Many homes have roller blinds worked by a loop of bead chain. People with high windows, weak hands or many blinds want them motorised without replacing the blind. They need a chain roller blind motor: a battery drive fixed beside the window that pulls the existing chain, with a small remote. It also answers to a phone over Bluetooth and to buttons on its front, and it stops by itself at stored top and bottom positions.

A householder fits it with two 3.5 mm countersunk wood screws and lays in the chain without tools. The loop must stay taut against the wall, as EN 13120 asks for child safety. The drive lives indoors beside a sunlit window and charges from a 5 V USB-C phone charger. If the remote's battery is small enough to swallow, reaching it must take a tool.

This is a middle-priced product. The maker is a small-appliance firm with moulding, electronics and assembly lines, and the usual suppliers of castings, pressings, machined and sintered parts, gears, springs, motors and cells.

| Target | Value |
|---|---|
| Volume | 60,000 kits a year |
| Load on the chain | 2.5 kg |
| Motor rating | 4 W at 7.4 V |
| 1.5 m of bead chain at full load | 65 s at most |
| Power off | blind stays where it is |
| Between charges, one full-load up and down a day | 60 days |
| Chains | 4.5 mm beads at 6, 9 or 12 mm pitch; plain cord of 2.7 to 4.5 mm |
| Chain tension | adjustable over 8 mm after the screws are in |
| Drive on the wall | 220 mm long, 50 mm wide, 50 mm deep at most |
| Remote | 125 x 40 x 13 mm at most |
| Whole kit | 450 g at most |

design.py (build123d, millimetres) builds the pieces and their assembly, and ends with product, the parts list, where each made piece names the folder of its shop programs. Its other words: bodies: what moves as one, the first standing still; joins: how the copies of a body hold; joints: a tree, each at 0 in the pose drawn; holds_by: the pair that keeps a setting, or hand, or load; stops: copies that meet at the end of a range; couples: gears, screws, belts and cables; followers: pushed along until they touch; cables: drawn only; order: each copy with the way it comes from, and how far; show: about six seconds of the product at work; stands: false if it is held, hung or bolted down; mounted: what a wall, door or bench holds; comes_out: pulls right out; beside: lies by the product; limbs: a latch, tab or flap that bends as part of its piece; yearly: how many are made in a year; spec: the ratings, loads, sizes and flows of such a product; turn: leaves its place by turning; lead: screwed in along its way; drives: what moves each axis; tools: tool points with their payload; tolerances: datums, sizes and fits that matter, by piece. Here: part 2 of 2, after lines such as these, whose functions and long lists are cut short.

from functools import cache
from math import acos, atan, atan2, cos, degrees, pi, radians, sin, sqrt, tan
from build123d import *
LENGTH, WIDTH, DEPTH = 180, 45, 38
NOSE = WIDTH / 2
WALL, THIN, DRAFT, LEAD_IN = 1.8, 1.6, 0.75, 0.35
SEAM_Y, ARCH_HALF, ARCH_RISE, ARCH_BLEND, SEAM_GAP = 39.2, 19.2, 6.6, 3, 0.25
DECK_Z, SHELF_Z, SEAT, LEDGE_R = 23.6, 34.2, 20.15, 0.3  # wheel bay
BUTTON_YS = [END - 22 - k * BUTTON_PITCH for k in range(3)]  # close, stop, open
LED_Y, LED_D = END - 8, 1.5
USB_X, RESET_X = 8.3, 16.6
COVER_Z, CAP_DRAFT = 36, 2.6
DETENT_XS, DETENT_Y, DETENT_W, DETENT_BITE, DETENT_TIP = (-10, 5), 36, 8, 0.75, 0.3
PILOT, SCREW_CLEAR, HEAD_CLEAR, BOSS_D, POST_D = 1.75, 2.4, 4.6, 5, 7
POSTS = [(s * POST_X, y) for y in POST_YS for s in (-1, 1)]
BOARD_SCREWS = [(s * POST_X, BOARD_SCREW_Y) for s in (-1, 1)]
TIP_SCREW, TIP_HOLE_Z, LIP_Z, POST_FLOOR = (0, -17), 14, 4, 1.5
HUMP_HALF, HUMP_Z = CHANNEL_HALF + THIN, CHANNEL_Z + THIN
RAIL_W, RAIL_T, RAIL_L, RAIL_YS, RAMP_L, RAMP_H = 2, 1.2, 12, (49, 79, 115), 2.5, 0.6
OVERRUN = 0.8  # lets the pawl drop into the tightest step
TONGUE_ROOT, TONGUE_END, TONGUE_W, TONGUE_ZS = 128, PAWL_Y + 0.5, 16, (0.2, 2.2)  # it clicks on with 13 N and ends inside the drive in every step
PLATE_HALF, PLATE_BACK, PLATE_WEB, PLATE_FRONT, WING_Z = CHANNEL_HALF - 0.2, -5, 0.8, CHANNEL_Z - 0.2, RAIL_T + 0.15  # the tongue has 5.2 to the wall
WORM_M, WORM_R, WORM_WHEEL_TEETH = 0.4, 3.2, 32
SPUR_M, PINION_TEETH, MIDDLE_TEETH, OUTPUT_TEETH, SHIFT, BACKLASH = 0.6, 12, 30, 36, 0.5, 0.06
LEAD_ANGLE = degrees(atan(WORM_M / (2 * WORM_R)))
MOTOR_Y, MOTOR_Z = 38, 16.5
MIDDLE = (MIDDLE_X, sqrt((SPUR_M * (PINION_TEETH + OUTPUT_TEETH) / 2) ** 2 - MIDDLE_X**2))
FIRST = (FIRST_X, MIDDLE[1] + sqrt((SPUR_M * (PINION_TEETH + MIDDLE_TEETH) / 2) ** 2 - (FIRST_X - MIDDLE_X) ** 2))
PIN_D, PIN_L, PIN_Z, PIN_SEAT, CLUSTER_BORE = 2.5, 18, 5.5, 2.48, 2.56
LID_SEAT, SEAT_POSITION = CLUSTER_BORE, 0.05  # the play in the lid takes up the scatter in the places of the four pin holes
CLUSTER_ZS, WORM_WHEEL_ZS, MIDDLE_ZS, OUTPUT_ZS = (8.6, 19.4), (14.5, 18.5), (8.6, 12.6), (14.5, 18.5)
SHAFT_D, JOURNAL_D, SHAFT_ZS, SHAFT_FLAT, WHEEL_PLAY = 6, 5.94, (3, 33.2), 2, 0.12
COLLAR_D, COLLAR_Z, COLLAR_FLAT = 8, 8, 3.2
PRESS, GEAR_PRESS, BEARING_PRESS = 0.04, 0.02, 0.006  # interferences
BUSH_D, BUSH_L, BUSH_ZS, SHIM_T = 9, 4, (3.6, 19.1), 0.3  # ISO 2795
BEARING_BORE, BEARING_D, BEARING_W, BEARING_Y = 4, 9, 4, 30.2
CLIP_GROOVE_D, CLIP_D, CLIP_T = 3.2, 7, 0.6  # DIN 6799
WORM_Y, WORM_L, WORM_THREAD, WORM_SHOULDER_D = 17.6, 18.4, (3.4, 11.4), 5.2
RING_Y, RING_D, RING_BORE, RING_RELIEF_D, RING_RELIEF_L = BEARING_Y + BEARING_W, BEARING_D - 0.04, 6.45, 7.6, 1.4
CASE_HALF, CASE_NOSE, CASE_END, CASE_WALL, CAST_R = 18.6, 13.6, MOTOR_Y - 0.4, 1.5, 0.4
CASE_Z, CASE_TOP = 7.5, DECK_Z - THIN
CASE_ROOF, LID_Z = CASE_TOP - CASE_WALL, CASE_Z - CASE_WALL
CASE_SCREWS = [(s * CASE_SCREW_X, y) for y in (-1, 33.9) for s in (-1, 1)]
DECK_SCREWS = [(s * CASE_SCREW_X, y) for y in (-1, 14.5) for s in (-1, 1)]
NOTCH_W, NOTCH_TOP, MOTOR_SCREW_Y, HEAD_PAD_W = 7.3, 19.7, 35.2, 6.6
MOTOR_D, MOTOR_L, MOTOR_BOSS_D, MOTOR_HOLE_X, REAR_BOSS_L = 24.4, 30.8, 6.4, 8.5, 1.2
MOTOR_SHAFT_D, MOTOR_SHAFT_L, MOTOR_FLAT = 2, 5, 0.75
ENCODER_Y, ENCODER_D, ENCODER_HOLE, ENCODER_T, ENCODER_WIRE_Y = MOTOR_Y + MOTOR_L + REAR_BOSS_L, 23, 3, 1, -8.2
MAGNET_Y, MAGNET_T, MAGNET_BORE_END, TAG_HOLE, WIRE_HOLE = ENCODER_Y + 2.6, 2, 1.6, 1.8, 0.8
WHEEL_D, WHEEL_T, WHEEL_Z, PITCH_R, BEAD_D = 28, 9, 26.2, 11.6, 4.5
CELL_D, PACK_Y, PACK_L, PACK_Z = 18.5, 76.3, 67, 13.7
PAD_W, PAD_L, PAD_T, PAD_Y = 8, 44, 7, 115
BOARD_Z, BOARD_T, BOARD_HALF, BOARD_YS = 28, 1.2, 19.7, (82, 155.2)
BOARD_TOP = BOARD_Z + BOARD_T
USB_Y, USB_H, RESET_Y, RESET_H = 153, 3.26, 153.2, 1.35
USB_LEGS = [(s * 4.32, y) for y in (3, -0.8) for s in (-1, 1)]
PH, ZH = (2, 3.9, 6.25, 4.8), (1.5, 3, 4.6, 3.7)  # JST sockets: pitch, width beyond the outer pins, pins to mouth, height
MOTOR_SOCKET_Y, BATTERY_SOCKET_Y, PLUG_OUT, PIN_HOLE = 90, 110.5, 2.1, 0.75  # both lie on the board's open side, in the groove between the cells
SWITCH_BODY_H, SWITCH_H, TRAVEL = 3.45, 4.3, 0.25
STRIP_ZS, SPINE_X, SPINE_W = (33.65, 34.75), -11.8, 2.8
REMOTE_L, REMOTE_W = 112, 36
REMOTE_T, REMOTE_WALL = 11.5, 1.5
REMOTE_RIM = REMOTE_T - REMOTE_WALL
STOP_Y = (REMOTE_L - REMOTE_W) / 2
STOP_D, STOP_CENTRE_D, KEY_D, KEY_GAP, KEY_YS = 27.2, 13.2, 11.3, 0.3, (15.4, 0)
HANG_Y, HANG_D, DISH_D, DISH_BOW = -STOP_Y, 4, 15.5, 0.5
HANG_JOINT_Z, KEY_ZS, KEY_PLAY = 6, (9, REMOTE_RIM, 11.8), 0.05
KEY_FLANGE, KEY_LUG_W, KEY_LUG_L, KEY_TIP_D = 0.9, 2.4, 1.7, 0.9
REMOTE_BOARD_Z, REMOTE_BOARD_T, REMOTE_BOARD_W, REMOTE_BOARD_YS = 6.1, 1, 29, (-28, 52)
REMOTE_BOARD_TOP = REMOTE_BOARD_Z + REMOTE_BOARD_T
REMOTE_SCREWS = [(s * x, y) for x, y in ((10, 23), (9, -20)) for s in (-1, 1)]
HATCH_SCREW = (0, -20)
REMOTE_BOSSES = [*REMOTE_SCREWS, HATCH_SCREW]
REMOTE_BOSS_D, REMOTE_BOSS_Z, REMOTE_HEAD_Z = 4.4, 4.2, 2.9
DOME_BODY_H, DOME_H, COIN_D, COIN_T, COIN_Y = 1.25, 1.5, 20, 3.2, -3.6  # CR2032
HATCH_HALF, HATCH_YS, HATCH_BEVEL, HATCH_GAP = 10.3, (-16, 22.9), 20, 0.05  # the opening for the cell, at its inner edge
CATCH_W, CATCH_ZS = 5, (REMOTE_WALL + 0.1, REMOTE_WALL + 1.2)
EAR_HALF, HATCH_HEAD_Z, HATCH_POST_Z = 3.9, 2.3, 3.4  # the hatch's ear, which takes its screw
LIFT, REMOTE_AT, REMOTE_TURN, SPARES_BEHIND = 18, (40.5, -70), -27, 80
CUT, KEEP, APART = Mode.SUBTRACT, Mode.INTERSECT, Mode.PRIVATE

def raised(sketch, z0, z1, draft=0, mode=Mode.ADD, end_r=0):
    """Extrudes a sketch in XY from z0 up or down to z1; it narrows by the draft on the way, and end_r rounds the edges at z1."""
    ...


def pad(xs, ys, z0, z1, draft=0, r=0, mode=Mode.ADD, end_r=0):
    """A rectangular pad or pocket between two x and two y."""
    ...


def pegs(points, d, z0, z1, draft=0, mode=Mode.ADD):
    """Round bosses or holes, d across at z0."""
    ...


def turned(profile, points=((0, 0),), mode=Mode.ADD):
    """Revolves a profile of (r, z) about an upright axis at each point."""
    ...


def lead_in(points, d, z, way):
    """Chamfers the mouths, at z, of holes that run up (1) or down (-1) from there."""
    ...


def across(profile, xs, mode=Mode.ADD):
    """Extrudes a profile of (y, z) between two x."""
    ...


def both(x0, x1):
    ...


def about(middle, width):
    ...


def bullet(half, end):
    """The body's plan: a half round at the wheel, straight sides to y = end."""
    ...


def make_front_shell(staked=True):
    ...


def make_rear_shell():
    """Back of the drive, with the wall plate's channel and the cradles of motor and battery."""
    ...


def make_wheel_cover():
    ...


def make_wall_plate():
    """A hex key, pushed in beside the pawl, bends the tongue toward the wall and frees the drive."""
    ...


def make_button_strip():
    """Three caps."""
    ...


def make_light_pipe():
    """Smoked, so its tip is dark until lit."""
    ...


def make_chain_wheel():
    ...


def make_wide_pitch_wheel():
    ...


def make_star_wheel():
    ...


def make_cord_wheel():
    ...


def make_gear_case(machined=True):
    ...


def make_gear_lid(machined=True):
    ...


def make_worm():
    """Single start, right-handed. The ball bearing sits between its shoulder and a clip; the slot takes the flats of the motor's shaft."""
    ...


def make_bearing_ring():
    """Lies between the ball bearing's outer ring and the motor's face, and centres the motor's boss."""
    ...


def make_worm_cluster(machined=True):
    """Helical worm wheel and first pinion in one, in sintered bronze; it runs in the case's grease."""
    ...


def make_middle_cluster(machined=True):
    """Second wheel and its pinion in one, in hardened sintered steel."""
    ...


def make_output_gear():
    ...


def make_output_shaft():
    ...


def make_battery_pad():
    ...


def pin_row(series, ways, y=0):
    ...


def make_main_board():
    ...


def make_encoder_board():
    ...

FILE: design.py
def make_remote_board():
    half = REMOTE_BOARD_W / 2
    with BuildPart() as board:
        with BuildSketch():
            with Locations(Pos(0, REMOTE_BOARD_YS[1] - half) * Rot(Z=180)):
                add(bullet(half, REMOTE_BOARD_YS[1] - half - REMOTE_BOARD_YS[0]))
        extrude(amount=REMOTE_BOARD_T)
        pegs(REMOTE_BOSSES, REMOTE_BOSS_D + 0.2, 0, REMOTE_BOARD_T, mode=CUT)
    return board.part


# Remote


def pill(inset):
    with BuildSketch() as plan:
        SlotOverall(REMOTE_L - 2 * inset, REMOTE_W - 2 * inset, rotation=90)
    return plan.sketch


def make_remote_front():
    hole, dish_z = HANG_D / 2, REMOTE_T - 3
    with BuildPart() as front:
        raised(pill(0), REMOTE_RIM, REMOTE_T)
        fillet(front.faces().sort_by(Axis.Z)[-1].edges(), 0.7)
        # Lip and bosses
        raised(pill(REMOTE_WALL + 0.12), REMOTE_RIM, REMOTE_RIM - 1.6, 2)
        raised(pill(REMOTE_WALL + 1.2), REMOTE_RIM, REMOTE_RIM - 1.6, mode=CUT)
        pegs(REMOTE_BOSSES, 5.6, REMOTE_RIM, REMOTE_BOARD_TOP, 1)
        pegs(REMOTE_BOSSES, REMOTE_BOSS_D, REMOTE_BOARD_TOP, REMOTE_BOSS_Z, 1)
        pegs(REMOTE_BOSSES, PILOT, REMOTE_BOSS_Z, REMOTE_RIM, 0.5, CUT)
        # The keys' lugs lie in a gap of the lip and between pegs
        pad((STOP_D / 2, REMOTE_W / 2), about(STOP_Y, KEY_LUG_W + 0.4), REMOTE_RIM, REMOTE_RIM - 1.6, mode=CUT)
        pegs([(KEY_D / 2 + KEY_FLANGE + KEY_LUG_L - 0.5, y + s * (KEY_LUG_W / 2 + 0.8)) for y in KEY_YS for s in (-1, 1)], 1.2, REMOTE_RIM, REMOTE_RIM - 1.6, 2)
        # Dished hanging hole
        turned([(0, REMOTE_RIM), (DISH_D / 2 + 0.4, REMOTE_RIM), (hole + 1.4, dish_z - 1), (hole + 1.3, HANG_JOINT_Z), (0, HANG_JOINT_Z)], [(0, HANG_Y)])
        with BuildSketch(Plane.XZ.offset(-HANG_Y)):
            with BuildLine():
                Polyline((hole + 0.05, dish_z), (hole, HANG_JOINT_Z), (0, HANG_JOINT_Z), (0, REMOTE_T), (DISH_D / 2, REMOTE_T))
                SagittaArc((hole + 0.05, dish_z), (DISH_D / 2, REMOTE_T), DISH_BOW)
            make_face()
        revolve(axis=Axis((0, HANG_Y, 0), (0, 0, 1)), mode=CUT)
        pegs([(0, STOP_Y)], STOP_D + 2 * KEY_GAP, REMOTE_RIM, REMOTE_T, mode=CUT)
        pegs([(0, y) for y in KEY_YS], KEY_D + 2 * KEY_GAP, REMOTE_RIM, REMOTE_T, mode=CUT)
    return front.part


def remote_room(wall):
    """The back's form, inside a wall of that thickness."""
    with BuildPart() as room:
        raised(pill(wall), REMOTE_RIM, wall, 1.5)
        fillet(room.faces().sort_by(Axis.Z)[0].edges(), 5 - wall)
    return room.part


def hatch_plug(gap):
    """The bevelled form of the cell's hatch, or with no gap its opening."""
    more, centre = REMOTE_WALL * tan(radians(HATCH_BEVEL)) - gap, HATCH_YS[1] - HATCH_HALF
    with BuildPart() as plug:
        with BuildSketch(mode=APART) as plan:
            with Locations(Pos(0, centre) * Rot(Z=180)):
                add(bullet(HATCH_HALF + more, centre - HATCH_YS[0] + more))
            fillet(plan.vertices().group_by(Axis.Y)[0], 1.5)
        raised(plan.sketch, 0, REMOTE_WALL, HATCH_BEVEL)
        pad(about(0, 2 * (EAR_HALF + more)), (HATCH_SCREW[1] - EAR_HALF - more, HATCH_YS[0] + 2), 0, REMOTE_WALL, HATCH_BEVEL, 1.5)
    return plug.part


def make_cell_hatch():
    """Hooks in with a toe; a captive screw through its ear holds it."""
    y1, (z0, z1), cell_edge = HATCH_YS[1], CATCH_ZS, COIN_Y + COIN_D / 2
    with BuildPart() as hatch:
        add(hatch_plug(HATCH_GAP))
        pad(about(0, CATCH_W + 1), (y1 - 0.6, y1 + 1), 0, REMOTE_WALL, mode=CUT)
        across([(y1 - 2.5, REMOTE_WALL), (y1 - 0.6, REMOTE_WALL), (y1 - 0.6, z0), (y1 + 1.2, z0), (y1 + 1.2, z1), (y1 - 2.5, z1)], about(0, CATCH_W))
        # Post for the screw, whose head is sunk
        pegs([HATCH_SCREW], 2 * EAR_HALF - 0.8, REMOTE_WALL, HATCH_POST_Z, 1)
        pegs([HATCH_SCREW], HEAD_CLEAR + 0.1, 0, HATCH_HEAD_Z, 1, CUT)
        pegs([HATCH_SCREW], SCREW_CLEAR, HATCH_HEAD_Z, HATCH_POST_Z, mode=CUT)
        # Rib that shuts the mouth of the cell's clip
        pad(about(0, 8), (cell_edge + 0.5, cell_edge + 1.6), REMOTE_WALL, REMOTE_BOARD_Z - 1.2, 1)
    return hatch.part


def make_remote_back():
    """A tub with round edges and an opening for the cell."""
    hole = HANG_D / 2
    with BuildPart() as back:
        add(remote_room(0))
        add([remote_room(REMOTE_WALL), hatch_plug(0)], mode=CUT)
        pegs(REMOTE_SCREWS, POST_D + 0.2, REMOTE_WALL, REMOTE_BOARD_Z, 1)
        pegs([(0, STOP_Y)], 2.4, REMOTE_WALL, REMOTE_BOARD_Z, 1)  # backs the board under the stop key
        pegs(REMOTE_SCREWS, REMOTE_BOSS_D + 0.2, REMOTE_BOARD_Z, REMOTE_BOSS_Z, 1, CUT)
        pegs(REMOTE_SCREWS, HEAD_CLEAR + 0.1, 0, REMOTE_HEAD_Z, 1, CUT)
        pegs(REMOTE_SCREWS, SCREW_CLEAR, REMOTE_HEAD_Z, REMOTE_BOSS_Z, mode=CUT)
        turned([(0, REMOTE_WALL), (hole + 3.4, REMOTE_WALL), (hole + 1.3, HANG_JOINT_Z), (0, HANG_JOINT_Z)], [(0, HANG_Y)])
        turned([(0, 0), (hole + 2.7, 0), (hole, HANG_JOINT_Z), (0, HANG_JOINT_Z)], [(0, HANG_Y)], CUT)
    return back.part


def key(d):
    """A hollow key. Its flange, the lug that keeps it upright and the stem, which is pointed to suit the dome."""
    (z0, z1, top), tip = KEY_ZS, REMOTE_BOARD_TOP + DOME_H + KEY_PLAY
    with BuildPart() as cap:
        pegs([(0, 0)], d, z1, top, 1)
        fillet(cap.faces().sort_by(Axis.Z)[-1].edges(), 0.3)
        pegs([(0, 0)], d + 2 * KEY_FLANGE, z0, z1)
        pad((d / 2, d / 2 + KEY_FLANGE + KEY_LUG_L), about(0, KEY_LUG_W), z0, z1)
        pegs([(0, 0)], d - 2.2, z0, top - 1.4, 2, CUT)
        turned([(0, tip), (KEY_TIP_D / 2, tip), (1.15, tip + 1), (1.2, top - 1.4), (0, top - 1.4)])
    return cap.part


def make_stop_key():
    top, centre = KEY_ZS[2], STOP_CENTRE_D / 2
    with BuildPart() as cap:
        add(key(STOP_D))
        turned([(centre - 0.2, top), (centre, top - 0.4), (STOP_D / 2 - 1, top)], mode=CUT)
    return cap.part


def make_small_key():
    return key(KEY_D)


# Bought parts


def make_motor_can():
    with BuildPart() as can:
        pegs([(0, 0)], MOTOR_D, 0, -MOTOR_L)
        fillet(can.edges().filter_by(GeomType.CIRCLE), 0.6)
        pegs([(0, 0)], MOTOR_BOSS_D, 1.7, -MOTOR_L - REAR_BOSS_L)
        pegs([(0, 0)], 16.6, -4.5, 3 - MOTOR_L, mode=CUT)
        pegs([(0, 0)], MOTOR_SHAFT_D + 0.04, 2, -MOTOR_L - 2, mode=CUT)
        pegs([(s * MOTOR_HOLE_X, 0) for s in (-1, 1)], 3, 0, -4.2, mode=CUT)
        for s in (-1, 1):
            pad(about(s * MOTOR_HOLE_X, 0.4), about(0, TAG_HOLE - 0.15), -MOTOR_L, -MOTOR_L - 3)
    return can.part


def make_motor_rotor():
    with BuildPart() as rotor:
        pegs([(0, 0)], MOTOR_SHAFT_D, MOTOR_SHAFT_L, MOTOR_Y - MAGNET_Y - MAGNET_BORE_END)
        for xs in both(MOTOR_FLAT, MOTOR_SHAFT_D):
            pad(xs, about(0, 2 * MOTOR_SHAFT_D), 1.75, MOTOR_SHAFT_L, mode=CUT)
        pegs([(0, 0)], 16, -6, 7 - MOTOR_L)
        pegs([(0, 0)], 5, -4.6, 3.1 - MOTOR_L)
    return rotor.part


def ring(inner, outer, height):
    with BuildPart() as part:
        turned([(inner / 2, 0), (outer / 2, 0), (outer / 2, height), (inner / 2, height)])
    return part.part


def make_encoder_magnet():
    """The ferrite ring is moulded on an acetal hub, which takes the press and stops on the shaft's end."""
    with BuildPart() as magnet:
        pegs([(0, 0)], 12, 0, MAGNET_T)
        pegs([(0, 0)], 5, -1, MAGNET_BORE_END + 0.8)
        pegs([(0, 0)], MOTOR_SHAFT_D - 0.03, -1, MAGNET_BORE_END, mode=CUT)
        lead_in([(0, 0)], MOTOR_SHAFT_D, -1, 1)
    return magnet.part


def make_shaft_washer():
    return ring(SHAFT_D + 0.05, 12, SHIM_T)


def make_bush():
    """It is pressed in on a sizing mandrel, which leaves the bore at 6 H7."""
    with BuildPart() as bush:
        add(ring(SHAFT_D, BUSH_D + PRESS, BUSH_L))
        chamfer(bush.edges().filter_by(GeomType.CIRCLE), 0.3)
    return bush.part


def make_bearing_inner_ring():
    return ring(BEARING_BORE, 5.6, BEARING_W)


def make_bearing_outer_ring():
    with BuildPart() as outer:
        add(ring(7.4, BEARING_D, BEARING_W))
        add(ring(5.7, 7.4, BEARING_W - 0.6).moved(Pos(0, 0, 0.3)))
    return outer.part


def make_worm_clip():
    with BuildPart() as clip:
        add(ring(CLIP_GROOVE_D, CLIP_D, CLIP_T))
        pad((0, CLIP_D), about(0, 2.7), 0, CLIP_T, mode=CUT)
    return clip.part


def make_gear_pin():
    with BuildPart() as pin:
        pegs([(0, 0)], PIN_D, 0, PIN_L)
        chamfer(pin.edges().filter_by(GeomType.CIRCLE), 0.25)
    return pin.part


def pan_screw(d, length, head_d, head_h, point):
    with BuildPart() as screw:
        turned([(0, -length), (point[0] / 2, -length), (d / 2, point[1] - length), (d / 2, 0), (head_d / 2, 0), (head_d / 2, head_h / 2), (head_d / 3, head_h), (0, head_h)])
        for sizes in ((d, 0.5), (0.5, d)):
            pad(about(0, sizes[0]), about(0, sizes[1]), head_h, head_h / 2, mode=CUT)
    return screw.part


def make_shell_screw():
    return pan_screw(2.2, 9.5, 4.2, 1.83, (0.4, 1.76))


def make_short_screw():
    return pan_screw(2.2, 6.5, 4.2, 1.83, (0.4, 1.76))


def make_screw_keeper():
    """Keeps the hatch's screw captive; the inner lips that grip the thread aren't drawn."""
    return ring(SCREW_CLEAR, REMOTE_BOSS_D, REMOTE_BOSS_Z - HATCH_POST_Z)


def make_case_screw():
    return pan_screw(2.5, 8, 5, 2.1, (1.9, 0.3))


def make_motor_screw():
    return pan_screw(3, 6, 5.6, 2.4, (2.3, 0.36))


def make_battery():
    with BuildPart() as pack:
        with BuildSketch():
            with GridLocations(CELL_D, 0, 2, 1):
                Circle(CELL_D / 2)
            Rectangle(CELL_D, CELL_D - 4)
        extrude(amount=PACK_L)
    return pack.part


def switch_body(side, height, button_d, legs):
    with BuildPart() as body:
        pad(about(0, side), about(0, side), 0, height, r=0.4)
        pegs([(0, 0)], button_d + 0.2, height, height - 0.6, mode=CUT)
        for xs in both(side / 2, legs[0] + 0.4):
            for s in (-1, 1):
                pad(xs, about(s * legs[1], 0.7), 0, 0.3)
    return body.part


def switch_button(body_height, height, d):
    with BuildPart() as button:
        pegs([(0, 0)], d, body_height - 0.6 + TRAVEL, height)
    return button.part


def make_switch():
    return switch_body(6, SWITCH_BODY_H, 3.5, (3.98, 2.25))


def make_switch_plunger():
    return switch_button(SWITCH_BODY_H, SWITCH_H, 3.5)


def make_dome_switch():
    return switch_body(5.2, DOME_BODY_H, 1.4, (3.15, 1.9))


def make_dome_button():
    return switch_button(DOME_BODY_H, DOME_H, 1.4)


def make_reset_switch():
    with BuildPart() as body:
        pad(about(0, 3.5), about(0, 2.9), 0, RESET_H)
        pad(about(0, 1.8), (0.6, 1.45), 0.2, RESET_H - 0.15, mode=CUT)
    return body.part


def make_reset_plunger():
    with BuildPart() as button:
        pad(about(0, 1.7), (0.6 + TRAVEL, 2.1), 0.25, RESET_H - 0.2)
    return button.part


def make_usb_socket():
    with BuildPart() as socket:
        mouth = Plane.XZ.offset(-3.4).shift_origin((0, 3.4, USB_H / 2))
        with BuildSketch(mouth):
            RectangleRounded(8.94, USB_H, 1.5)
        extrude(amount=6.8)
        for x, y in USB_LEGS:
            pad(about(x, 0.3), about(-y, 0.8), USB_H / 2, -1)
        with BuildSketch(mouth):
            SlotOverall(8.34, 2.56)
        extrude(amount=6.2, mode=CUT)
        pad(about(0, 6.7), (-2.8, 1.7), USB_H / 2 - 0.35, USB_H / 2 + 0.35)
    return socket.part


def jst_socket(series, ways):
    """A side-entry header; its mouth looks to -y, and a slot keys the plug."""
    pitch, more, mouth, height = series
    width = (ways - 1) * pitch + more
    with BuildPart() as socket:
        pad(about(0, width), (-mouth, 1.35), 0, height)
        pad(about(0, width - 1.2), (-mouth, -1), 0.6, height - 0.6, mode=CUT)
        pad(about(0, 2.1), (-mouth, -2.5), height - 0.6, height, mode=CUT)
        pegs(pin_row(series, ways), 0.6, 0, -3.4)
    return socket.part


def jst_plug(series, ways):
    pitch, more, mouth, height = series
    width, tail = (ways - 1) * pitch + more - 1.2 + PRESS, -mouth - PLUG_OUT
    with BuildPart() as plug:
        pad(about(0, width), (tail, -1), 0.6, height - 0.6)
        pad(about(0, width + 1), (tail, tail + 0.8), 0.6, height - 0.6)
        pad(about(0, 2), (tail, -2.6), height - 0.6, height)
    return plug.part


def make_motor_socket():
    return jst_socket(ZH, 6)


def make_battery_socket():
    return jst_socket(PH, 3)


def make_motor_plug():
    return jst_plug(ZH, 6)


def make_battery_plug():
    return jst_plug(PH, 3)


def make_coin_cell():
    with BuildPart() as cell:
        pegs([(0, 0)], COIN_D, 0, COIN_T)
        chamfer(cell.faces().sort_by(Axis.Z)[0].edges(), 0.4)
    return cell.part


def make_cell_retainer():
    """A bridge over the cell, with a stop behind it and a finger that presses it onto the board's pad."""
    t, half, top = 0.25, COIN_D / 2 + 0.2, COIN_T + 0.7
    with BuildPart() as clip:
        pad(about(0, 2 * (half + t)), (-half - t, 6), top - t, top)
        for xs, foot in zip(both(half, half + t), both(half, half + 1.3)):
            pad(xs, (-4, 4), 0, top)
            pad(foot, (-2.5, 2.5), 0, t)
        pad((-2, 2), (-half - t, -half), 1.2, top)
        pad((-2.5, 2.5), (-5, 3), top - t, top, mode=CUT)
        across([(3, top), (-3, COIN_T + t - 0.2), (-4, COIN_T + t - 0.2), (-4, COIN_T - 0.2), (-3, COIN_T - 0.2), (3, top - t)], (-2, 2))
    return clip.part


# Places

DRIVE = Pos(0, 0, LIFT + NOSE) * Rot(X=90)
REMOTE = Pos(*REMOTE_AT, REMOTE_L / 2) * Rot(Z=REMOTE_TURN) * Rot(X=90) * Pos(0, 0, -REMOTE_T)
SPARES = Pos(*REMOTE_AT) * Rot(Z=REMOTE_TURN - 4) * Pos(0, SPARES_BEHIND)
ON_BOARD = DRIVE * Pos(0, 0, BOARD_TOP)
ALONG, OVER = Rot(X=-90), Rot(Y=180)  # a piece's z toward the flat end; a piece turned over


def meshing(centre, teeth, turn, other, other_teeth):
    """The turn of a gear at other that meshes with one at centre, which is turned by turn."""
    line = degrees(atan2(other[1] - centre[1], other[0] - centre[0]))
    return line + 180 + 180 / other_teeth + (line - turn) * teeth / other_teeth


# A tooth of the worm wheel points at the worm; the spur gears follow from it
FIRST_TURN = 180
MIDDLE_TURN = meshing(FIRST, PINION_TEETH, FIRST_TURN, MIDDLE, MIDDLE_TEETH)
OUTPUT_TURN = meshing(MIDDLE, PINION_TEETH, MIDDLE_TURN, (0, 0), OUTPUT_TEETH)
OUTPUT = DRIVE * Rot(Z=OUTPUT_TURN)

if __name__ == "__main__":
    shell_screw, short_screw, case_screw, motor_screw = make_shell_screw(), make_short_screw(), make_case_screw(), make_motor_screw()
    bush, shim, pin, foam = make_bush(), make_shaft_washer(), make_gear_pin(), make_battery_pad()
    switch, plunger, dome, dome_button, small_key = make_switch(), make_switch_plunger(), make_dome_switch(), make_dome_button(), make_small_key()
    motor = DRIVE * Pos(0, MOTOR_Y, MOTOR_Z) * Rot(X=90)
    on_axis = lambda y: DRIVE * Pos(0, y, MOTOR_Z) * ALONG
    motor_socket, battery_socket = DRIVE * Pos(0, MOTOR_SOCKET_Y, BOARD_Z) * OVER, DRIVE * Pos(0, BATTERY_SOCKET_Y, BOARD_Z) * Rot(X=180)
    coin = REMOTE * Pos(0, COIN_Y, REMOTE_BOARD_Z) * OVER
    domes = [REMOTE * Pos(0, y, REMOTE_BOARD_TOP) for y in (STOP_Y, *KEY_YS)]
    assembly = Compound(children=[
        DRIVE * make_front_shell(),  # Front shell-1
        DRIVE * make_rear_shell(),  # Rear shell-1
        DRIVE * make_wheel_cover(),  # Wheel cover-1
        DRIVE * make_wall_plate(),  # Wall plate-1
        DRIVE * make_button_strip(),  # Button strip-1
        DRIVE * Pos(0, LED_Y) * make_light_pipe(),  # Light pipe-1
        OUTPUT * Pos(0, 0, WHEEL_Z) * make_chain_wheel(),  # Chain wheel-1
        DRIVE * make_gear_case(),  # Gear case-1
        DRIVE * make_gear_lid(),  # Gear lid-1
        OUTPUT * make_output_shaft(),  # Output shaft-1
        OUTPUT * make_output_gear(),  # Output gear-1
        DRIVE * Location((*MIDDLE, 0), MIDDLE_TURN) * make_middle_cluster(),  # Middle cluster-1
        DRIVE * Location((*FIRST, 0), FIRST_TURN) * make_worm_cluster(),  # Worm cluster-1
        on_axis(WORM_Y) * make_worm(),  # Worm-1
        on_axis(BEARING_Y) * make_bearing_inner_ring(),  # Bearing inner ring-1
        on_axis(BEARING_Y) * make_bearing_outer_ring(),  # Bearing outer ring-1
        on_axis(RING_Y) * make_worm_clip(),  # Worm clip-1
        on_axis(RING_Y) * make_bearing_ring(),  # Bearing ring-1
        *[DRIVE * Pos(0, 0, z) * bush for z in BUSH_ZS],  # Bush
        *[DRIVE * Pos(0, 0, z) * shim for z in (COLLAR_Z - SHIM_T - 0.05, OUTPUT_ZS[1] + 0.05)],  # Shaft washer
        *[DRIVE * Pos(*p, PIN_Z) * pin for p in (FIRST, MIDDLE)],  # Gear pin
        motor * make_motor_can(),  # Motor can-1
        motor * make_motor_rotor(),  # Motor rotor-1
        *[DRIVE * Pos(s * MOTOR_HOLE_X, MOTOR_SCREW_Y, MOTOR_Z) * Rot(X=90) * motor_screw for s in (-1, 1)],  # Motor screw
        *[DRIVE * Pos(*p, LID_Z) * OVER * case_screw for p in CASE_SCREWS],  # Case screw
        *[DRIVE * Pos(*p, DECK_Z) * case_screw for p in DECK_SCREWS],  # Case screw
        on_axis(ENCODER_Y) * make_encoder_board(),  # Encoder board-1
        on_axis(MAGNET_Y) * make_encoder_magnet(),  # Encoder magnet-1
        DRIVE * Pos(0, PACK_Y, PACK_Z) * ALONG * make_battery(),  # Battery-1
        *[DRIVE * Pos(s * CELL_D / 2, PAD_Y, (BOARD_Z + PACK_Z + CELL_D / 2 - PAD_T) / 2) * foam for s in (-1, 1)],  # Battery pad
        DRIVE * Pos(0, 0, BOARD_Z) * make_main_board(),  # Main board-1
        *[ON_BOARD * Pos(0, y) * switch for y in BUTTON_YS],  # Switch
        *[ON_BOARD * Pos(0, y) * plunger for y in BUTTON_YS],  # Switch plunger
        ON_BOARD * Pos(RESET_X, RESET_Y) * make_reset_switch(),  # Reset switch-1
        ON_BOARD * Pos(RESET_X, RESET_Y) * make_reset_plunger(),  # Reset plunger-1
        ON_BOARD * Pos(USB_X, USB_Y) * make_usb_socket(),  # USB socket-1
        motor_socket * make_motor_socket(),  # Motor socket-1
        motor_socket * make_motor_plug(),  # Motor plug-1
        battery_socket * make_battery_socket(),  # Battery socket-1
        battery_socket * make_battery_plug(),  # Battery plug-1
        *[DRIVE * Pos(*p, BOARD_Z - POST_FLOOR) * OVER * shell_screw for p in POSTS],  # Shell screw
        DRIVE * Pos(*TIP_SCREW, LIP_Z - POST_FLOOR) * OVER * shell_screw,  # Shell screw-5
        *[DRIVE * Pos(*p, BOARD_Z) * OVER * short_screw for p in BOARD_SCREWS],  # Short screw
        REMOTE * make_remote_front(),  # Remote front-1
        REMOTE * make_remote_back(),  # Remote back-1
        REMOTE * make_cell_hatch(),  # Cell hatch-1
        REMOTE * Pos(0, STOP_Y) * make_stop_key(),  # Stop key-1
        *[REMOTE * Pos(0, y) * small_key for y in KEY_YS],  # Small key
        REMOTE * Pos(0, 0, REMOTE_BOARD_Z) * make_remote_board(),  # Remote board-1
        *[place * dome for place in domes],  # Dome switch
        *[place * dome_button for place in domes],  # Dome button
        coin * make_coin_cell(),  # Coin cell-1
        coin * make_cell_retainer(),  # Cell retainer-1
        *[REMOTE * Pos(*p, REMOTE_HEAD_Z) * OVER * short_screw for p in REMOTE_SCREWS],  # Short screw
        REMOTE * Pos(*HATCH_SCREW, HATCH_HEAD_Z) * OVER * short_screw,  # Short screw-7
        REMOTE * Pos(*HATCH_SCREW, HATCH_POST_Z) * make_screw_keeper(),  # Screw keeper-1
        SPARES * make_wide_pitch_wheel(),  # Wide pitch wheel-1
        SPARES * Pos(0, WHEEL_D + 2) * make_cord_wheel(),  # Cord wheel-1
        SPARES * Pos(0, 2 * (WHEEL_D + 2)) * make_star_wheel(),  # Star wheel-1
    ])


def at(x, y, z, frame=DRIVE):
    return list((frame * Pos(x, y, z)).position)


def way(x, y, z, frame=DRIVE):
    return list((frame * Pos(x, y, z)).position - frame.position)


def copies(name, *numbers):
    return [f"{name}-{n}" for n in numbers]


def made(name, material, finish, **more):
    return {name: {"folder": name.lower().replace(" ", "_"), "material": material, "finish": finish, **more}}


def bought(name, what, finish, material, grams, **more):
    return {name: {"bought": what, "finish": finish, "material": material, "grams": grams, **more}}


def put(names, side, travel):
    return {"put": names if isinstance(names, list) else [names], "from": side, "travel": travel}


def lead(d, colour, *points):
    return {"d": d, "finish": f"{colour} plastic", "through": [["housing", at(x, y, z), heading] for x, y, z, heading in points]}


def thread(d, pitch, start, end, male=False):
    return {"male": male, "d": d, "pitch": pitch, "from": start, "to": end}


FRONT, BACK, UP, DOWN = way(0, 0, 1), way(0, 0, -1), way(0, 1, 0), way(0, -1, 0)
REMOTE_FRONT, REMOTE_BACK = way(0, 0, 1, REMOTE), way(0, 0, -1, REMOTE)
WHITE = "#f6f6f4 plastic"
MOTOR = "brushed DC motor, 370 size, 7.4 V 4 W, 5625 rpm at 4.5 mN m, with two flats on its shaft and a rear shaft"
TACTILE, DOME, RESET = "tactile switch 6 x 6 x 4.3, 12 V 50 mA", "dome switch 5.2 x 5.2 x 1.5, 12 V 50 mA", "side-push tactile switch 3.5 x 2.9, 12 V 50 mA"
BUTTONS, KEYS = ("close button", "stop button", "open button"), {"stop key": ("Stop key-1", STOP_Y), "open key": ("Small key-1", KEY_YS[0]), "close key": ("Small key-2", KEY_YS[1])}
BUTTON_ROOT_X = SPINE_X + SPINE_W / 2 + 0.4
BUTTON_TURN, DETENT_TURN, TONGUE_TURN = degrees(TRAVEL / -BUTTON_ROOT_X), 4, 5
WIRE_COLOURS = ("red", "yellow", "green", "white", "blue", "black")

SPARE_COPIES = ["Wide pitch wheel-1", "Cord wheel-1", "Star wheel-1"]

product = {
    "name": "Chain roller blind motor with remote",
    "yearly": 60000,
    "pieces": {
        **made("Front shell", "ABS", WHITE, set=True),
        **made("Rear shell", "ABS", WHITE),
        **made("Wheel cover", "ABS", WHITE),
        **made("Wall plate", "acetal (POM)", "#8c8d8c plastic"),
        **made("Button strip", "ABS", WHITE),
        **made("Light pipe", "PC", "#202226 plastic"),
        **made("Chain wheel", "acetal (POM)", WHITE),
        **made("Wide pitch wheel", "acetal (POM)", WHITE),
        **made("Star wheel", "acetal (POM)", WHITE),
        **made("Cord wheel", "acetal (POM)", WHITE),
        **made("Gear case", "zinc", "zinc"),
        **made("Gear lid", "zinc", "zinc"),
        **made("Worm", "free-cutting steel 11SMnPb30", "steel"),
        **made("Bearing ring", "brass C360", "brass"),
        **made("Worm cluster", "sintered bronze", "bronze"),
        **made("Middle cluster", "sintered steel", "steel"),
        **made("Output gear", "sintered steel", "steel"),
        **made("Output shaft", "steel C45", "steel"),
        **made("Battery pad", "foam", "black foam"),
        **made("Main board", "FR4", "green plastic"),
        **made("Encoder board", "FR4", "green plastic"),
        **made("Remote board", "FR4", "green plastic"),
        **made("Remote front", "ABS", WHITE),
        **made("Remote back", "ABS", WHITE),
        **made("Cell hatch", "ABS", WHITE),
        **made("Stop key", "ABS", WHITE),
        **made("Small key", "ABS", WHITE),
        **bought("Motor can", MOTOR, "zinc steel", "steel", 36, threads=[thread(3, 0.5, [s * MOTOR_HOLE_X, 0, 0], [s * MOTOR_HOLE_X, 0, -4.2]) for s in (-1, 1)]),
        **bought("Motor rotor", MOTOR, "steel", "steel", 16),
        **bought("Encoder magnet", "encoder magnet 12 x 2, 6 poles, bonded ferrite on an acetal hub for a 2 mm shaft", "dark grey plastic", "acetal (POM)", 0.8),
        **bought("Bush", "oil-impregnated sintered bronze bush ISO 2795, 6 x 9 x 4", "bronze", "sintered bronze", 0.9),
        **bought("Battery", "Li-ion battery pack 2S 18650, 7.4 V 2000 mAh, with protection, balancing and thermistor NTC 100k B4100", "#2f6fc4 plastic", "lithium cells", 92),
        **bought("Shaft washer", "DIN 988 shim washer 6 x 12 x 0.3", "steel", "spring steel", 0.2),
        **bought("Switch", TACTILE, "black plastic", "PA6", 0.2),
        **bought("Switch plunger", TACTILE, "black plastic", "PA6", 0.02),
        **bought("Reset switch", RESET, "steel", "PA6", 0.04),
        **bought("Reset plunger", RESET, "black plastic", "PA6", 0.01),
        **bought("Dome switch", DOME, "steel", "PA6", 0.06),
        **bought("Dome button", DOME, "brass", "brass", 0.01),
        **bought("USB socket", "USB-C socket, 6 pins, 5 V 3 A", "steel", "stainless steel 304", 0.6),
        **bought("Motor socket", "JST ZH socket S6B-ZR, 1 A", "#efe9d8 plastic", "PA6", 0.5),
        **bought("Battery socket", "JST PH socket S3B-PH-K, 2 A", "#efe9d8 plastic", "PA6", 0.3),
        **bought("Motor plug", "JST ZH plug ZHR-6, 1 A", "white plastic", "PA6", 0.4),
        **bought("Battery plug", "JST PH plug PHR-3, 2 A", "white plastic", "PA6", 0.2),
        **bought("Coin cell", "CR2032 lithium coin cell, 3 V", "steel", "stainless steel 304", 3),
        **bought("Cell retainer", "coin cell retainer clip Keystone 3034", "nickel", "phosphor bronze", 0.9, flexible=True),
        **bought("Screw keeper", "polyamide retaining washer for a 2.2 mm screw, 0.8 thick", "white plastic", "PA6", 0.01),
        "Bearing inner ring": {"bought": "BEARING 684"},
        "Bearing outer ring": {"bought": "BEARING 684"},
        "Worm clip": {"bought": "DIN6799 3.2"},
        "Gear pin": {"bought": "ISO2338 2.5x18"},
        "Motor screw": {"bought": "ISO7045 M3x6"},
        "Case screw": {"bought": "ISO7045 M2.5x8"},
        "Shell screw": {"bought": "TAPPING 2.2x9.5"},
        "Short screw": {"bought": "TAPPING 2.2x6.5"},
    },
    "bodies": {
        "housing": [],
        "output": ["Chain wheel-1", "Output shaft-1", "Output gear-1"],
        "middle gear": ["Middle cluster-1"],
        "worm gear": ["Worm cluster-1"],
        "rotor": ["Motor rotor-1", "Worm-1", "Bearing inner ring-1", "Worm clip-1", "Encoder magnet-1"],
        "cover": ["Wheel cover-1"],
        "plate": ["Wall plate-1"],
        "reset": ["Reset plunger-1"],
        **{name: [cap] for name, (cap, _) in KEYS.items()},
        **{f"{name} dome": [f"Dome button-{k + 1}"] for k, name in enumerate(KEYS)},
    },
    "joins": [
        # Chain wheel and worm have no join to their shafts: two flats key each, and the cover or the ball bearing keeps it in place
        ["Output gear-1", "Output shaft-1", "press"],
        ["Bearing inner ring-1", "Worm-1", "press"],
        ["Worm clip-1", "Worm-1", "snap"],
        ["Encoder magnet-1", "Motor rotor-1", "press"],
        ["Bush-1", "Gear lid-1", "press"],
        ["Bush-2", "Gear case-1", "press"],
        *[[pin, "Gear case-1", "press"] for pin in copies("Gear pin", 1, 2)],
        ["Light pipe-1", "Front shell-1", "press"],
        ["Front shell-1", "Button strip-1", "stake"],
        ["Encoder board-1", "Motor can-1", "solder"],
        *[[part, "Main board-1", "solder"] for part in (*copies("Switch", 1, 2, 3), "Reset switch-1", "USB socket-1", "Motor socket-1", "Battery socket-1")],
        *[[part, "Remote board-1", "solder"] for part in (*copies("Dome switch", 1, 2, 3), "Cell retainer-1")],
        # The plugs hold by their contacts and a friction lock and come out by hand
        ["Motor plug-1", "Motor socket-1", "press"],
        ["Battery plug-1", "Battery socket-1", "press"],
        ["Cell retainer-1", "Coin cell-1", "clamp"],  # its spring finger
        *[[foam, "Battery-1", "glue"] for foam in copies("Battery pad", 1, 2)],
    ],
    "joints": [
        {"name": "chain wheel", "type": "hinge", "on": "housing", "moves": "output", "at": at(0, 0, WHEEL_Z), "axis": FRONT},
        {"name": "middle gear", "type": "hinge", "on": "housing", "moves": "middle gear", "at": at(*MIDDLE, MOTOR_Z), "axis": FRONT},
        {"name": "worm gear", "type": "hinge", "on": "housing", "moves": "worm gear", "at": at(*FIRST, MOTOR_Z), "axis": FRONT},
        {"name": "rotor", "type": "hinge", "on": "housing", "moves": "rotor", "at": at(0, MOTOR_Y, MOTOR_Z), "axis": UP},
        {"name": "cover", "type": "slide", "on": "housing", "moves": "cover", "at": at(0, SEAM_Y, COVER_Z), "axis": DOWN, "range": [0, 62],
         "comes_out": True, "holds_by": ["Wheel cover-1", "cover detent"]},
        # The ratchet's steps lie from 0 to 10; the rest of the range takes the drive off its plate
        {"name": "tension", "type": "slide", "on": "housing", "moves": "plate", "at": at(0, RAIL_YS[1], WING_Z), "axis": UP, "range": [-OVERRUN, 92],
         "comes_out": True, "holds_by": ["tongue", "Rear shell-1"]},
        {"name": "reset", "type": "slide", "on": "housing", "moves": "reset", "at": at(RESET_X, RESET_Y, BOARD_TOP + RESET_H / 2), "axis": DOWN, "range": [0, TRAVEL],
         "holds_by": ["Reset plunger-1", "Reset switch-1"]},  # the switch's own spring; it is pressed with a pin
        # A finger presses each key and its dome returns it
        *[{"name": name, "type": "slide", "on": "housing", "moves": name, "at": at(0, y, REMOTE_RIM, REMOTE), "axis": REMOTE_BACK, "range": [0, KEY_PLAY + TRAVEL], "holds_by": "hand"} for name, (_, y) in KEYS.items()],
        *[{"name": f"{name} dome", "type": "slide", "on": "housing", "moves": f"{name} dome", "at": at(0, y, REMOTE_BOARD_TOP + DOME_BODY_H, REMOTE), "axis": REMOTE_BACK, "range": [0, TRAVEL]} for name, (_, y) in KEYS.items()],
    ],
    "limbs": [
        *[{"name": name, "of": "Button strip-1", "box": [[BUTTON_ROOT_X, y - 7, BOARD_TOP], [7, y + 7, DEPTH]], "at": at(BUTTON_ROOT_X, y, sum(STRIP_ZS) / 2), "axis": UP,
           "range": [0, BUTTON_TURN], "with": [f"Switch plunger-{k + 1}"]} for k, (name, y) in enumerate(zip(BUTTONS, BUTTON_YS))],
        {"name": "cover detent", "of": "Front shell-1", "box": [[DETENT_XS[0] + 1, DETENT_Y - DETENT_W / 2 - 0.5, SHELF_Z - THIN - 0.5], [DETENT_XS[1] + 0.5, DETENT_Y + DETENT_W / 2 + 0.5, DEPTH]],
         "at": at(DETENT_XS[0] + 1, DETENT_Y, SHELF_Z - THIN / 2), "axis": UP, "range": [0, DETENT_TURN]},
        {"name": "tongue", "of": "Wall plate-1", "box": [[-TONGUE_W, TONGUE_ROOT + 0.5, PLATE_BACK], [TONGUE_W, TONGUE_END + 1, HUMP_Z]],
         "at": at(0, TONGUE_ROOT + 0.5, sum(TONGUE_ZS) / 2), "axis": way(-1, 0, 0), "range": [0, TONGUE_TURN]},
    ],
    "stops": [
        {"joint": "cover", "at": 0, "between": ["Wheel cover-1", "Front shell-1"]},
        {"joint": "tension", "at": -OVERRUN, "between": ["Wall plate-1", "Rear shell-1"]},
        {"joint": "reset", "at": TRAVEL, "between": ["Reset plunger-1", "Reset switch-1"]},
        *[{"joint": name, "at": 0, "between": [cap, "Remote front-1"]} for name, (cap, _) in KEYS.items()],
        *[{"joint": name, "at": KEY_PLAY + TRAVEL, "between": [cap, f"Dome switch-{k + 1}"]} for k, (name, (cap, _)) in enumerate(KEYS.items())],  # through its button
    ],
    "followers": [
        {"joint": "tongue", "between": ["tongue", "Rear shell-1"], "toward": -1},
        {"joint": "cover detent", "between": ["cover detent", "Wheel cover-1"], "toward": -1},
        *[{"joint": f"{name} dome", "between": [f"Dome button-{k + 1}", cap], "toward": -1} for k, (name, (cap, _)) in enumerate(KEYS.items())],
    ],
    "couples": [
        {"follows": "middle gear", "drive": "chain wheel", "ratio": -OUTPUT_TEETH / PINION_TEETH, "between": ["Middle cluster-1", "Output gear-1"]},
        {"follows": "worm gear", "drive": "middle gear", "ratio": -MIDDLE_TEETH / PINION_TEETH, "between": ["Worm cluster-1", "Middle cluster-1"]},
        {"follows": "rotor", "drive": "worm gear", "ratio": WORM_WHEEL_TEETH, "between": ["Worm-1", "Worm cluster-1"]},
    ],
    # Greased, at a friction of 0.1, each newton of worm thrust takes 0.544 N mm in the mesh and 0.03 in the bearings, against 0.2 without loss: 0.35.
    # With 0.9 for the spur stages and 0.94 for the bushes, 4.5 mN m x 240 x 0.295 = 0.32 N m, or 27 N. The bridge limits the current to 0.92 A: 0.57 N m, or 49 N.
    # An ordinary blind of 10 N runs at 32 mm/s, and at the top speed of 36 on a full battery; the rated load at 26 to 31.
    # The lead angle of 3.6 degrees locks from a friction of 0.06, and with the drag of the motor's brushes from 0.045.
    "drives": [{"joint": "chain wheel", "by": ["Motor can-1", "Motor rotor-1"], "rated": 0.32, "peak": 0.57, "speed": 180, "brake": False}],
    "tools": [{"on": "Chain wheel-1", "at": at(PITCH_R, 0, WHEEL_Z + WHEEL_T / 2), "payload_kg": 2.5}],
    # Rails: 7.4 V, 1 A from the battery, through its plug and a 2 A fuse; 3.3 V, 30 mA from the regulator; 5 V, 1 A from the USB socket to the step-up charger; 3 V, 10 mA from the remote's cell.
    # Motor: DRV8870 bridge, outer two wires of the six-way harness. Hall latches: 3.3 V, switched on with the motor, and two inputs of the radio module, inner four wires.
    # Cell thermistor: yellow wire of the battery lead, to the charger. Buttons, reset, room thermistor and shunt: tracks to the radio module.
    # The stop button, the remote's stop key, a jam or missing pulses switch the bridge off; the worm then holds the blind.
    # The motor's harness bows toward the front, away from the magnet; the battery's lead turns at the flat end and lies between the two pads.
    "cables": [
        *[lead(1, colour, (x, ENCODER_Y + ENCODER_T, MOTOR_Z - ENCODER_WIRE_Y, UP), (x, 74.1, 28.5, FRONT), (x, 77.2, 32, UP), (end, 80.3, 29.2, BACK),
               (end, MOTOR_SOCKET_Y - ZH[2] - PLUG_OUT, BOARD_Z - ZH[3] / 2, UP)) for colour, (x, _), (end, _) in zip(WIRE_COLOURS, pin_row(PH, 6), pin_row(ZH, 6))],
        *[lead(1.2, colour, (x, PACK_Y + PACK_L, PACK_Z + 1, UP), (x, 149.4, 20.5, FRONT), (x, PACK_Y + PACK_L, BOARD_Z - PH[3] / 2, DOWN),
               (x, BATTERY_SOCKET_Y + PH[2] + PLUG_OUT, BOARD_Z - PH[3] / 2, DOWN)) for colour, (x, _) in zip(("red", "black", "yellow"), pin_row(PH, 3))],
    ],
    "order": [
        {"group": "motor", "steps": [
            {"put": ["Motor can-1", "Motor rotor-1"]},
            put("Encoder board-1", UP, 10),
            put("Encoder magnet-1", UP, 6)]},
        {"group": "output", "steps": [{"put": ["Output shaft-1"]}, put("Output gear-1", FRONT, 22), put("Shaft washer-2", FRONT, 17)]},
        {"group": "worm", "steps": [{"put": ["Worm-1"]}, put(["Bearing inner ring-1", "Bearing outer ring-1"], UP, 8), put("Worm clip-1", way(-1, 0, 0), 8)]},
        {"group": "lid", "steps": [{"put": ["Gear lid-1"]}, put("Bush-1", BACK, 8)]},
        {"group": "gearmotor", "steps": [
            {"put": ["Gear case-1"]},
            put("Bush-2", FRONT, 8),
            put("@worm", UP, 24),
            put("Bearing ring-1", UP, 6),
            put("@motor", UP, 8),
            put(copies("Motor screw", 1, 2), DOWN, 58),
            put(copies("Gear pin", 1, 2), BACK, 20),
            {"put": ["Worm cluster-1"], "from": BACK, "travel": 16, "lead": pi * WORM_M * WORM_WHEEL_TEETH / tan(radians(LEAD_ANGLE)), "at": at(*FIRST, MOTOR_Z)},
            put("@output", BACK, 30),
            put("Middle cluster-1", BACK, 18),
            put("Shaft washer-1", BACK, 8),
            # 1.5 g of NLGI 2 lithium gear grease goes on the worm, its tip, the pins and all teeth before the lid shuts it in
            put("@lid", BACK, 20),
            put(copies("Case screw", 1, 2, 3, 4), BACK, 12)]},
        {"group": "main board", "steps": [
            {"put": ["Main board-1"]},
            *[put([f"Switch-{n}", f"Switch plunger-{n}"], FRONT, 6) for n in (1, 2, 3)],
            put(["Reset switch-1", "Reset plunger-1"], FRONT, 6),
            put("USB socket-1", FRONT, 6),
            put(["Motor socket-1", "Battery socket-1"], BACK, 6)]},
        {"group": "battery", "steps": [{"put": ["Battery-1"]}, put(copies("Battery pad", 1, 2), FRONT, 8)]},
        {"group": "remote board", "steps": [
            {"put": ["Remote board-1"]},
            *[put([f"Dome switch-{n}", f"Dome button-{n}"], REMOTE_FRONT, 5) for n in (1, 2, 3)],
            put("Cell retainer-1", REMOTE_BACK, 6)]},
        {"group": "hatch", "steps": [{"put": ["Cell hatch-1"]}, put("Screw keeper-1", REMOTE_FRONT, 5)]},
        {"group": "remote", "steps": [
            {"put": ["Remote front-1"]},
            put([cap for cap, _ in KEYS.values()], REMOTE_BACK, 10),
            put("@remote board", REMOTE_BACK, 10),
            put("Remote back-1", REMOTE_BACK, 12),
            put(copies("Short screw", 3, 4, 5, 6), REMOTE_BACK, 12),
            {"put": ["Coin cell-1"], "path": [way(0, HATCH_YS[1] - HATCH_HALF - COIN_Y, 0, REMOTE), way(0, 0, -10, REMOTE)]},
            {"put": ["@hatch"], "turn": {"at": at(0, HATCH_YS[1] + 0.1, 0, REMOTE), "axis": way(1, 0, 0, REMOTE), "angle": 15},
             "path": [way(0, -1.6, 0, REMOTE), way(0, 0, -8, REMOTE)]},
            put("Short screw-7", REMOTE_BACK, 12)]},  # it already hangs in the hatch by its keeper
        {"put": ["Button strip-1"]},
        put("Front shell-1", FRONT, 40),  # with straight pegs, which are then staked
        put("Light pipe-1", BACK, 40),
        {"put": ["@main board"], "path": [way(0, -1.9, 0), way(0, 0, -36)]},
        put(copies("Short screw", 1, 2), BACK, 36),
        put("@gearmotor", BACK, 36),
        put(copies("Case screw", 5, 6, 7, 8), FRONT, 20),
        # The plugs go in from the empty battery bay, the battery's last, while a second hand holds the pack on end
        {"put": ["Motor plug-1"], "path": [way(0, -4, 0), way(0, 0, -30)]},
        {"put": ["Battery plug-1"], "path": [way(0, 6, 0), way(0, 0, -30)]},
        put("@battery", BACK, 30),
        put("Rear shell-1", BACK, 30),
        put(copies("Shell screw", 1, 2, 3, 4, 5), BACK, 40),
        put("Chain wheel-1", FRONT, 14),  # the fitter puts it on with the blind's chain round it
        put("Wheel cover-1", DOWN, 70),  # it and the plate come loose in the box, since they lock when pushed home
        put("Wall plate-1", UP, 125),
        put("@remote", REMOTE_FRONT, 30),
        *[put(wheel, [0, 0, 1], 15) for wheel in SPARE_COPIES],
    ],
    "show": [
        {"move": {"cover": 52}, "seconds": 0.9},
        {"move": {"open button": BUTTON_TURN}, "seconds": 0.2},
        {"move": {"chain wheel": 360, "open button": 0}, "seconds": 2, "steady": True},
        {"move": {"close key": KEY_PLAY + TRAVEL}, "seconds": 0.2},
        {"move": {"chain wheel": 0, "close key": 0}, "seconds": 2, "steady": True},
        {"move": {"cover": 0}, "seconds": 0.9},
    ],
    # Case and lid are each reamed in one jig, from the joint face and the bush's seat
    "tolerances": {
        name: {"datums": [[0, CASE_WALL / 2 - CASE_NOSE, CASE_Z], [BUSH_D / 2, 0, bush_z + BUSH_L / 2], [FIRST[0] + d / 2, FIRST[1], pin_z]],
               "features": [{"at": [*p, pin_z], "d": d, "size": "H7", "position": SEAT_POSITION} for p in (FIRST, MIDDLE)]}
        for name, bush_z, pin_z, d in (("Gear case", BUSH_ZS[1], PIN_Z + PIN_L - 1, PIN_SEAT), ("Gear lid", BUSH_ZS[0], PIN_Z + 1, LID_SEAT))},
    "stands": False,
    "mounted": ["Wall plate-1", "Remote back-1"],
    "beside": SPARE_COPIES,
    # The mass is an estimate: 330 g for the drive, 26 g for the remote, 12 g for the spare wheels.
    "spec": {"grams": 368, "volts": 7.4, "watts": 4, "loads": [
        {"joint": "chain wheel", "newton_metres": 0.57},
        {"on": "Chain wheel-1", "newtons": 49, "way": DOWN, "at": at(0, PITCH_R, WHEEL_Z + WHEEL_T / 2)}]},
}
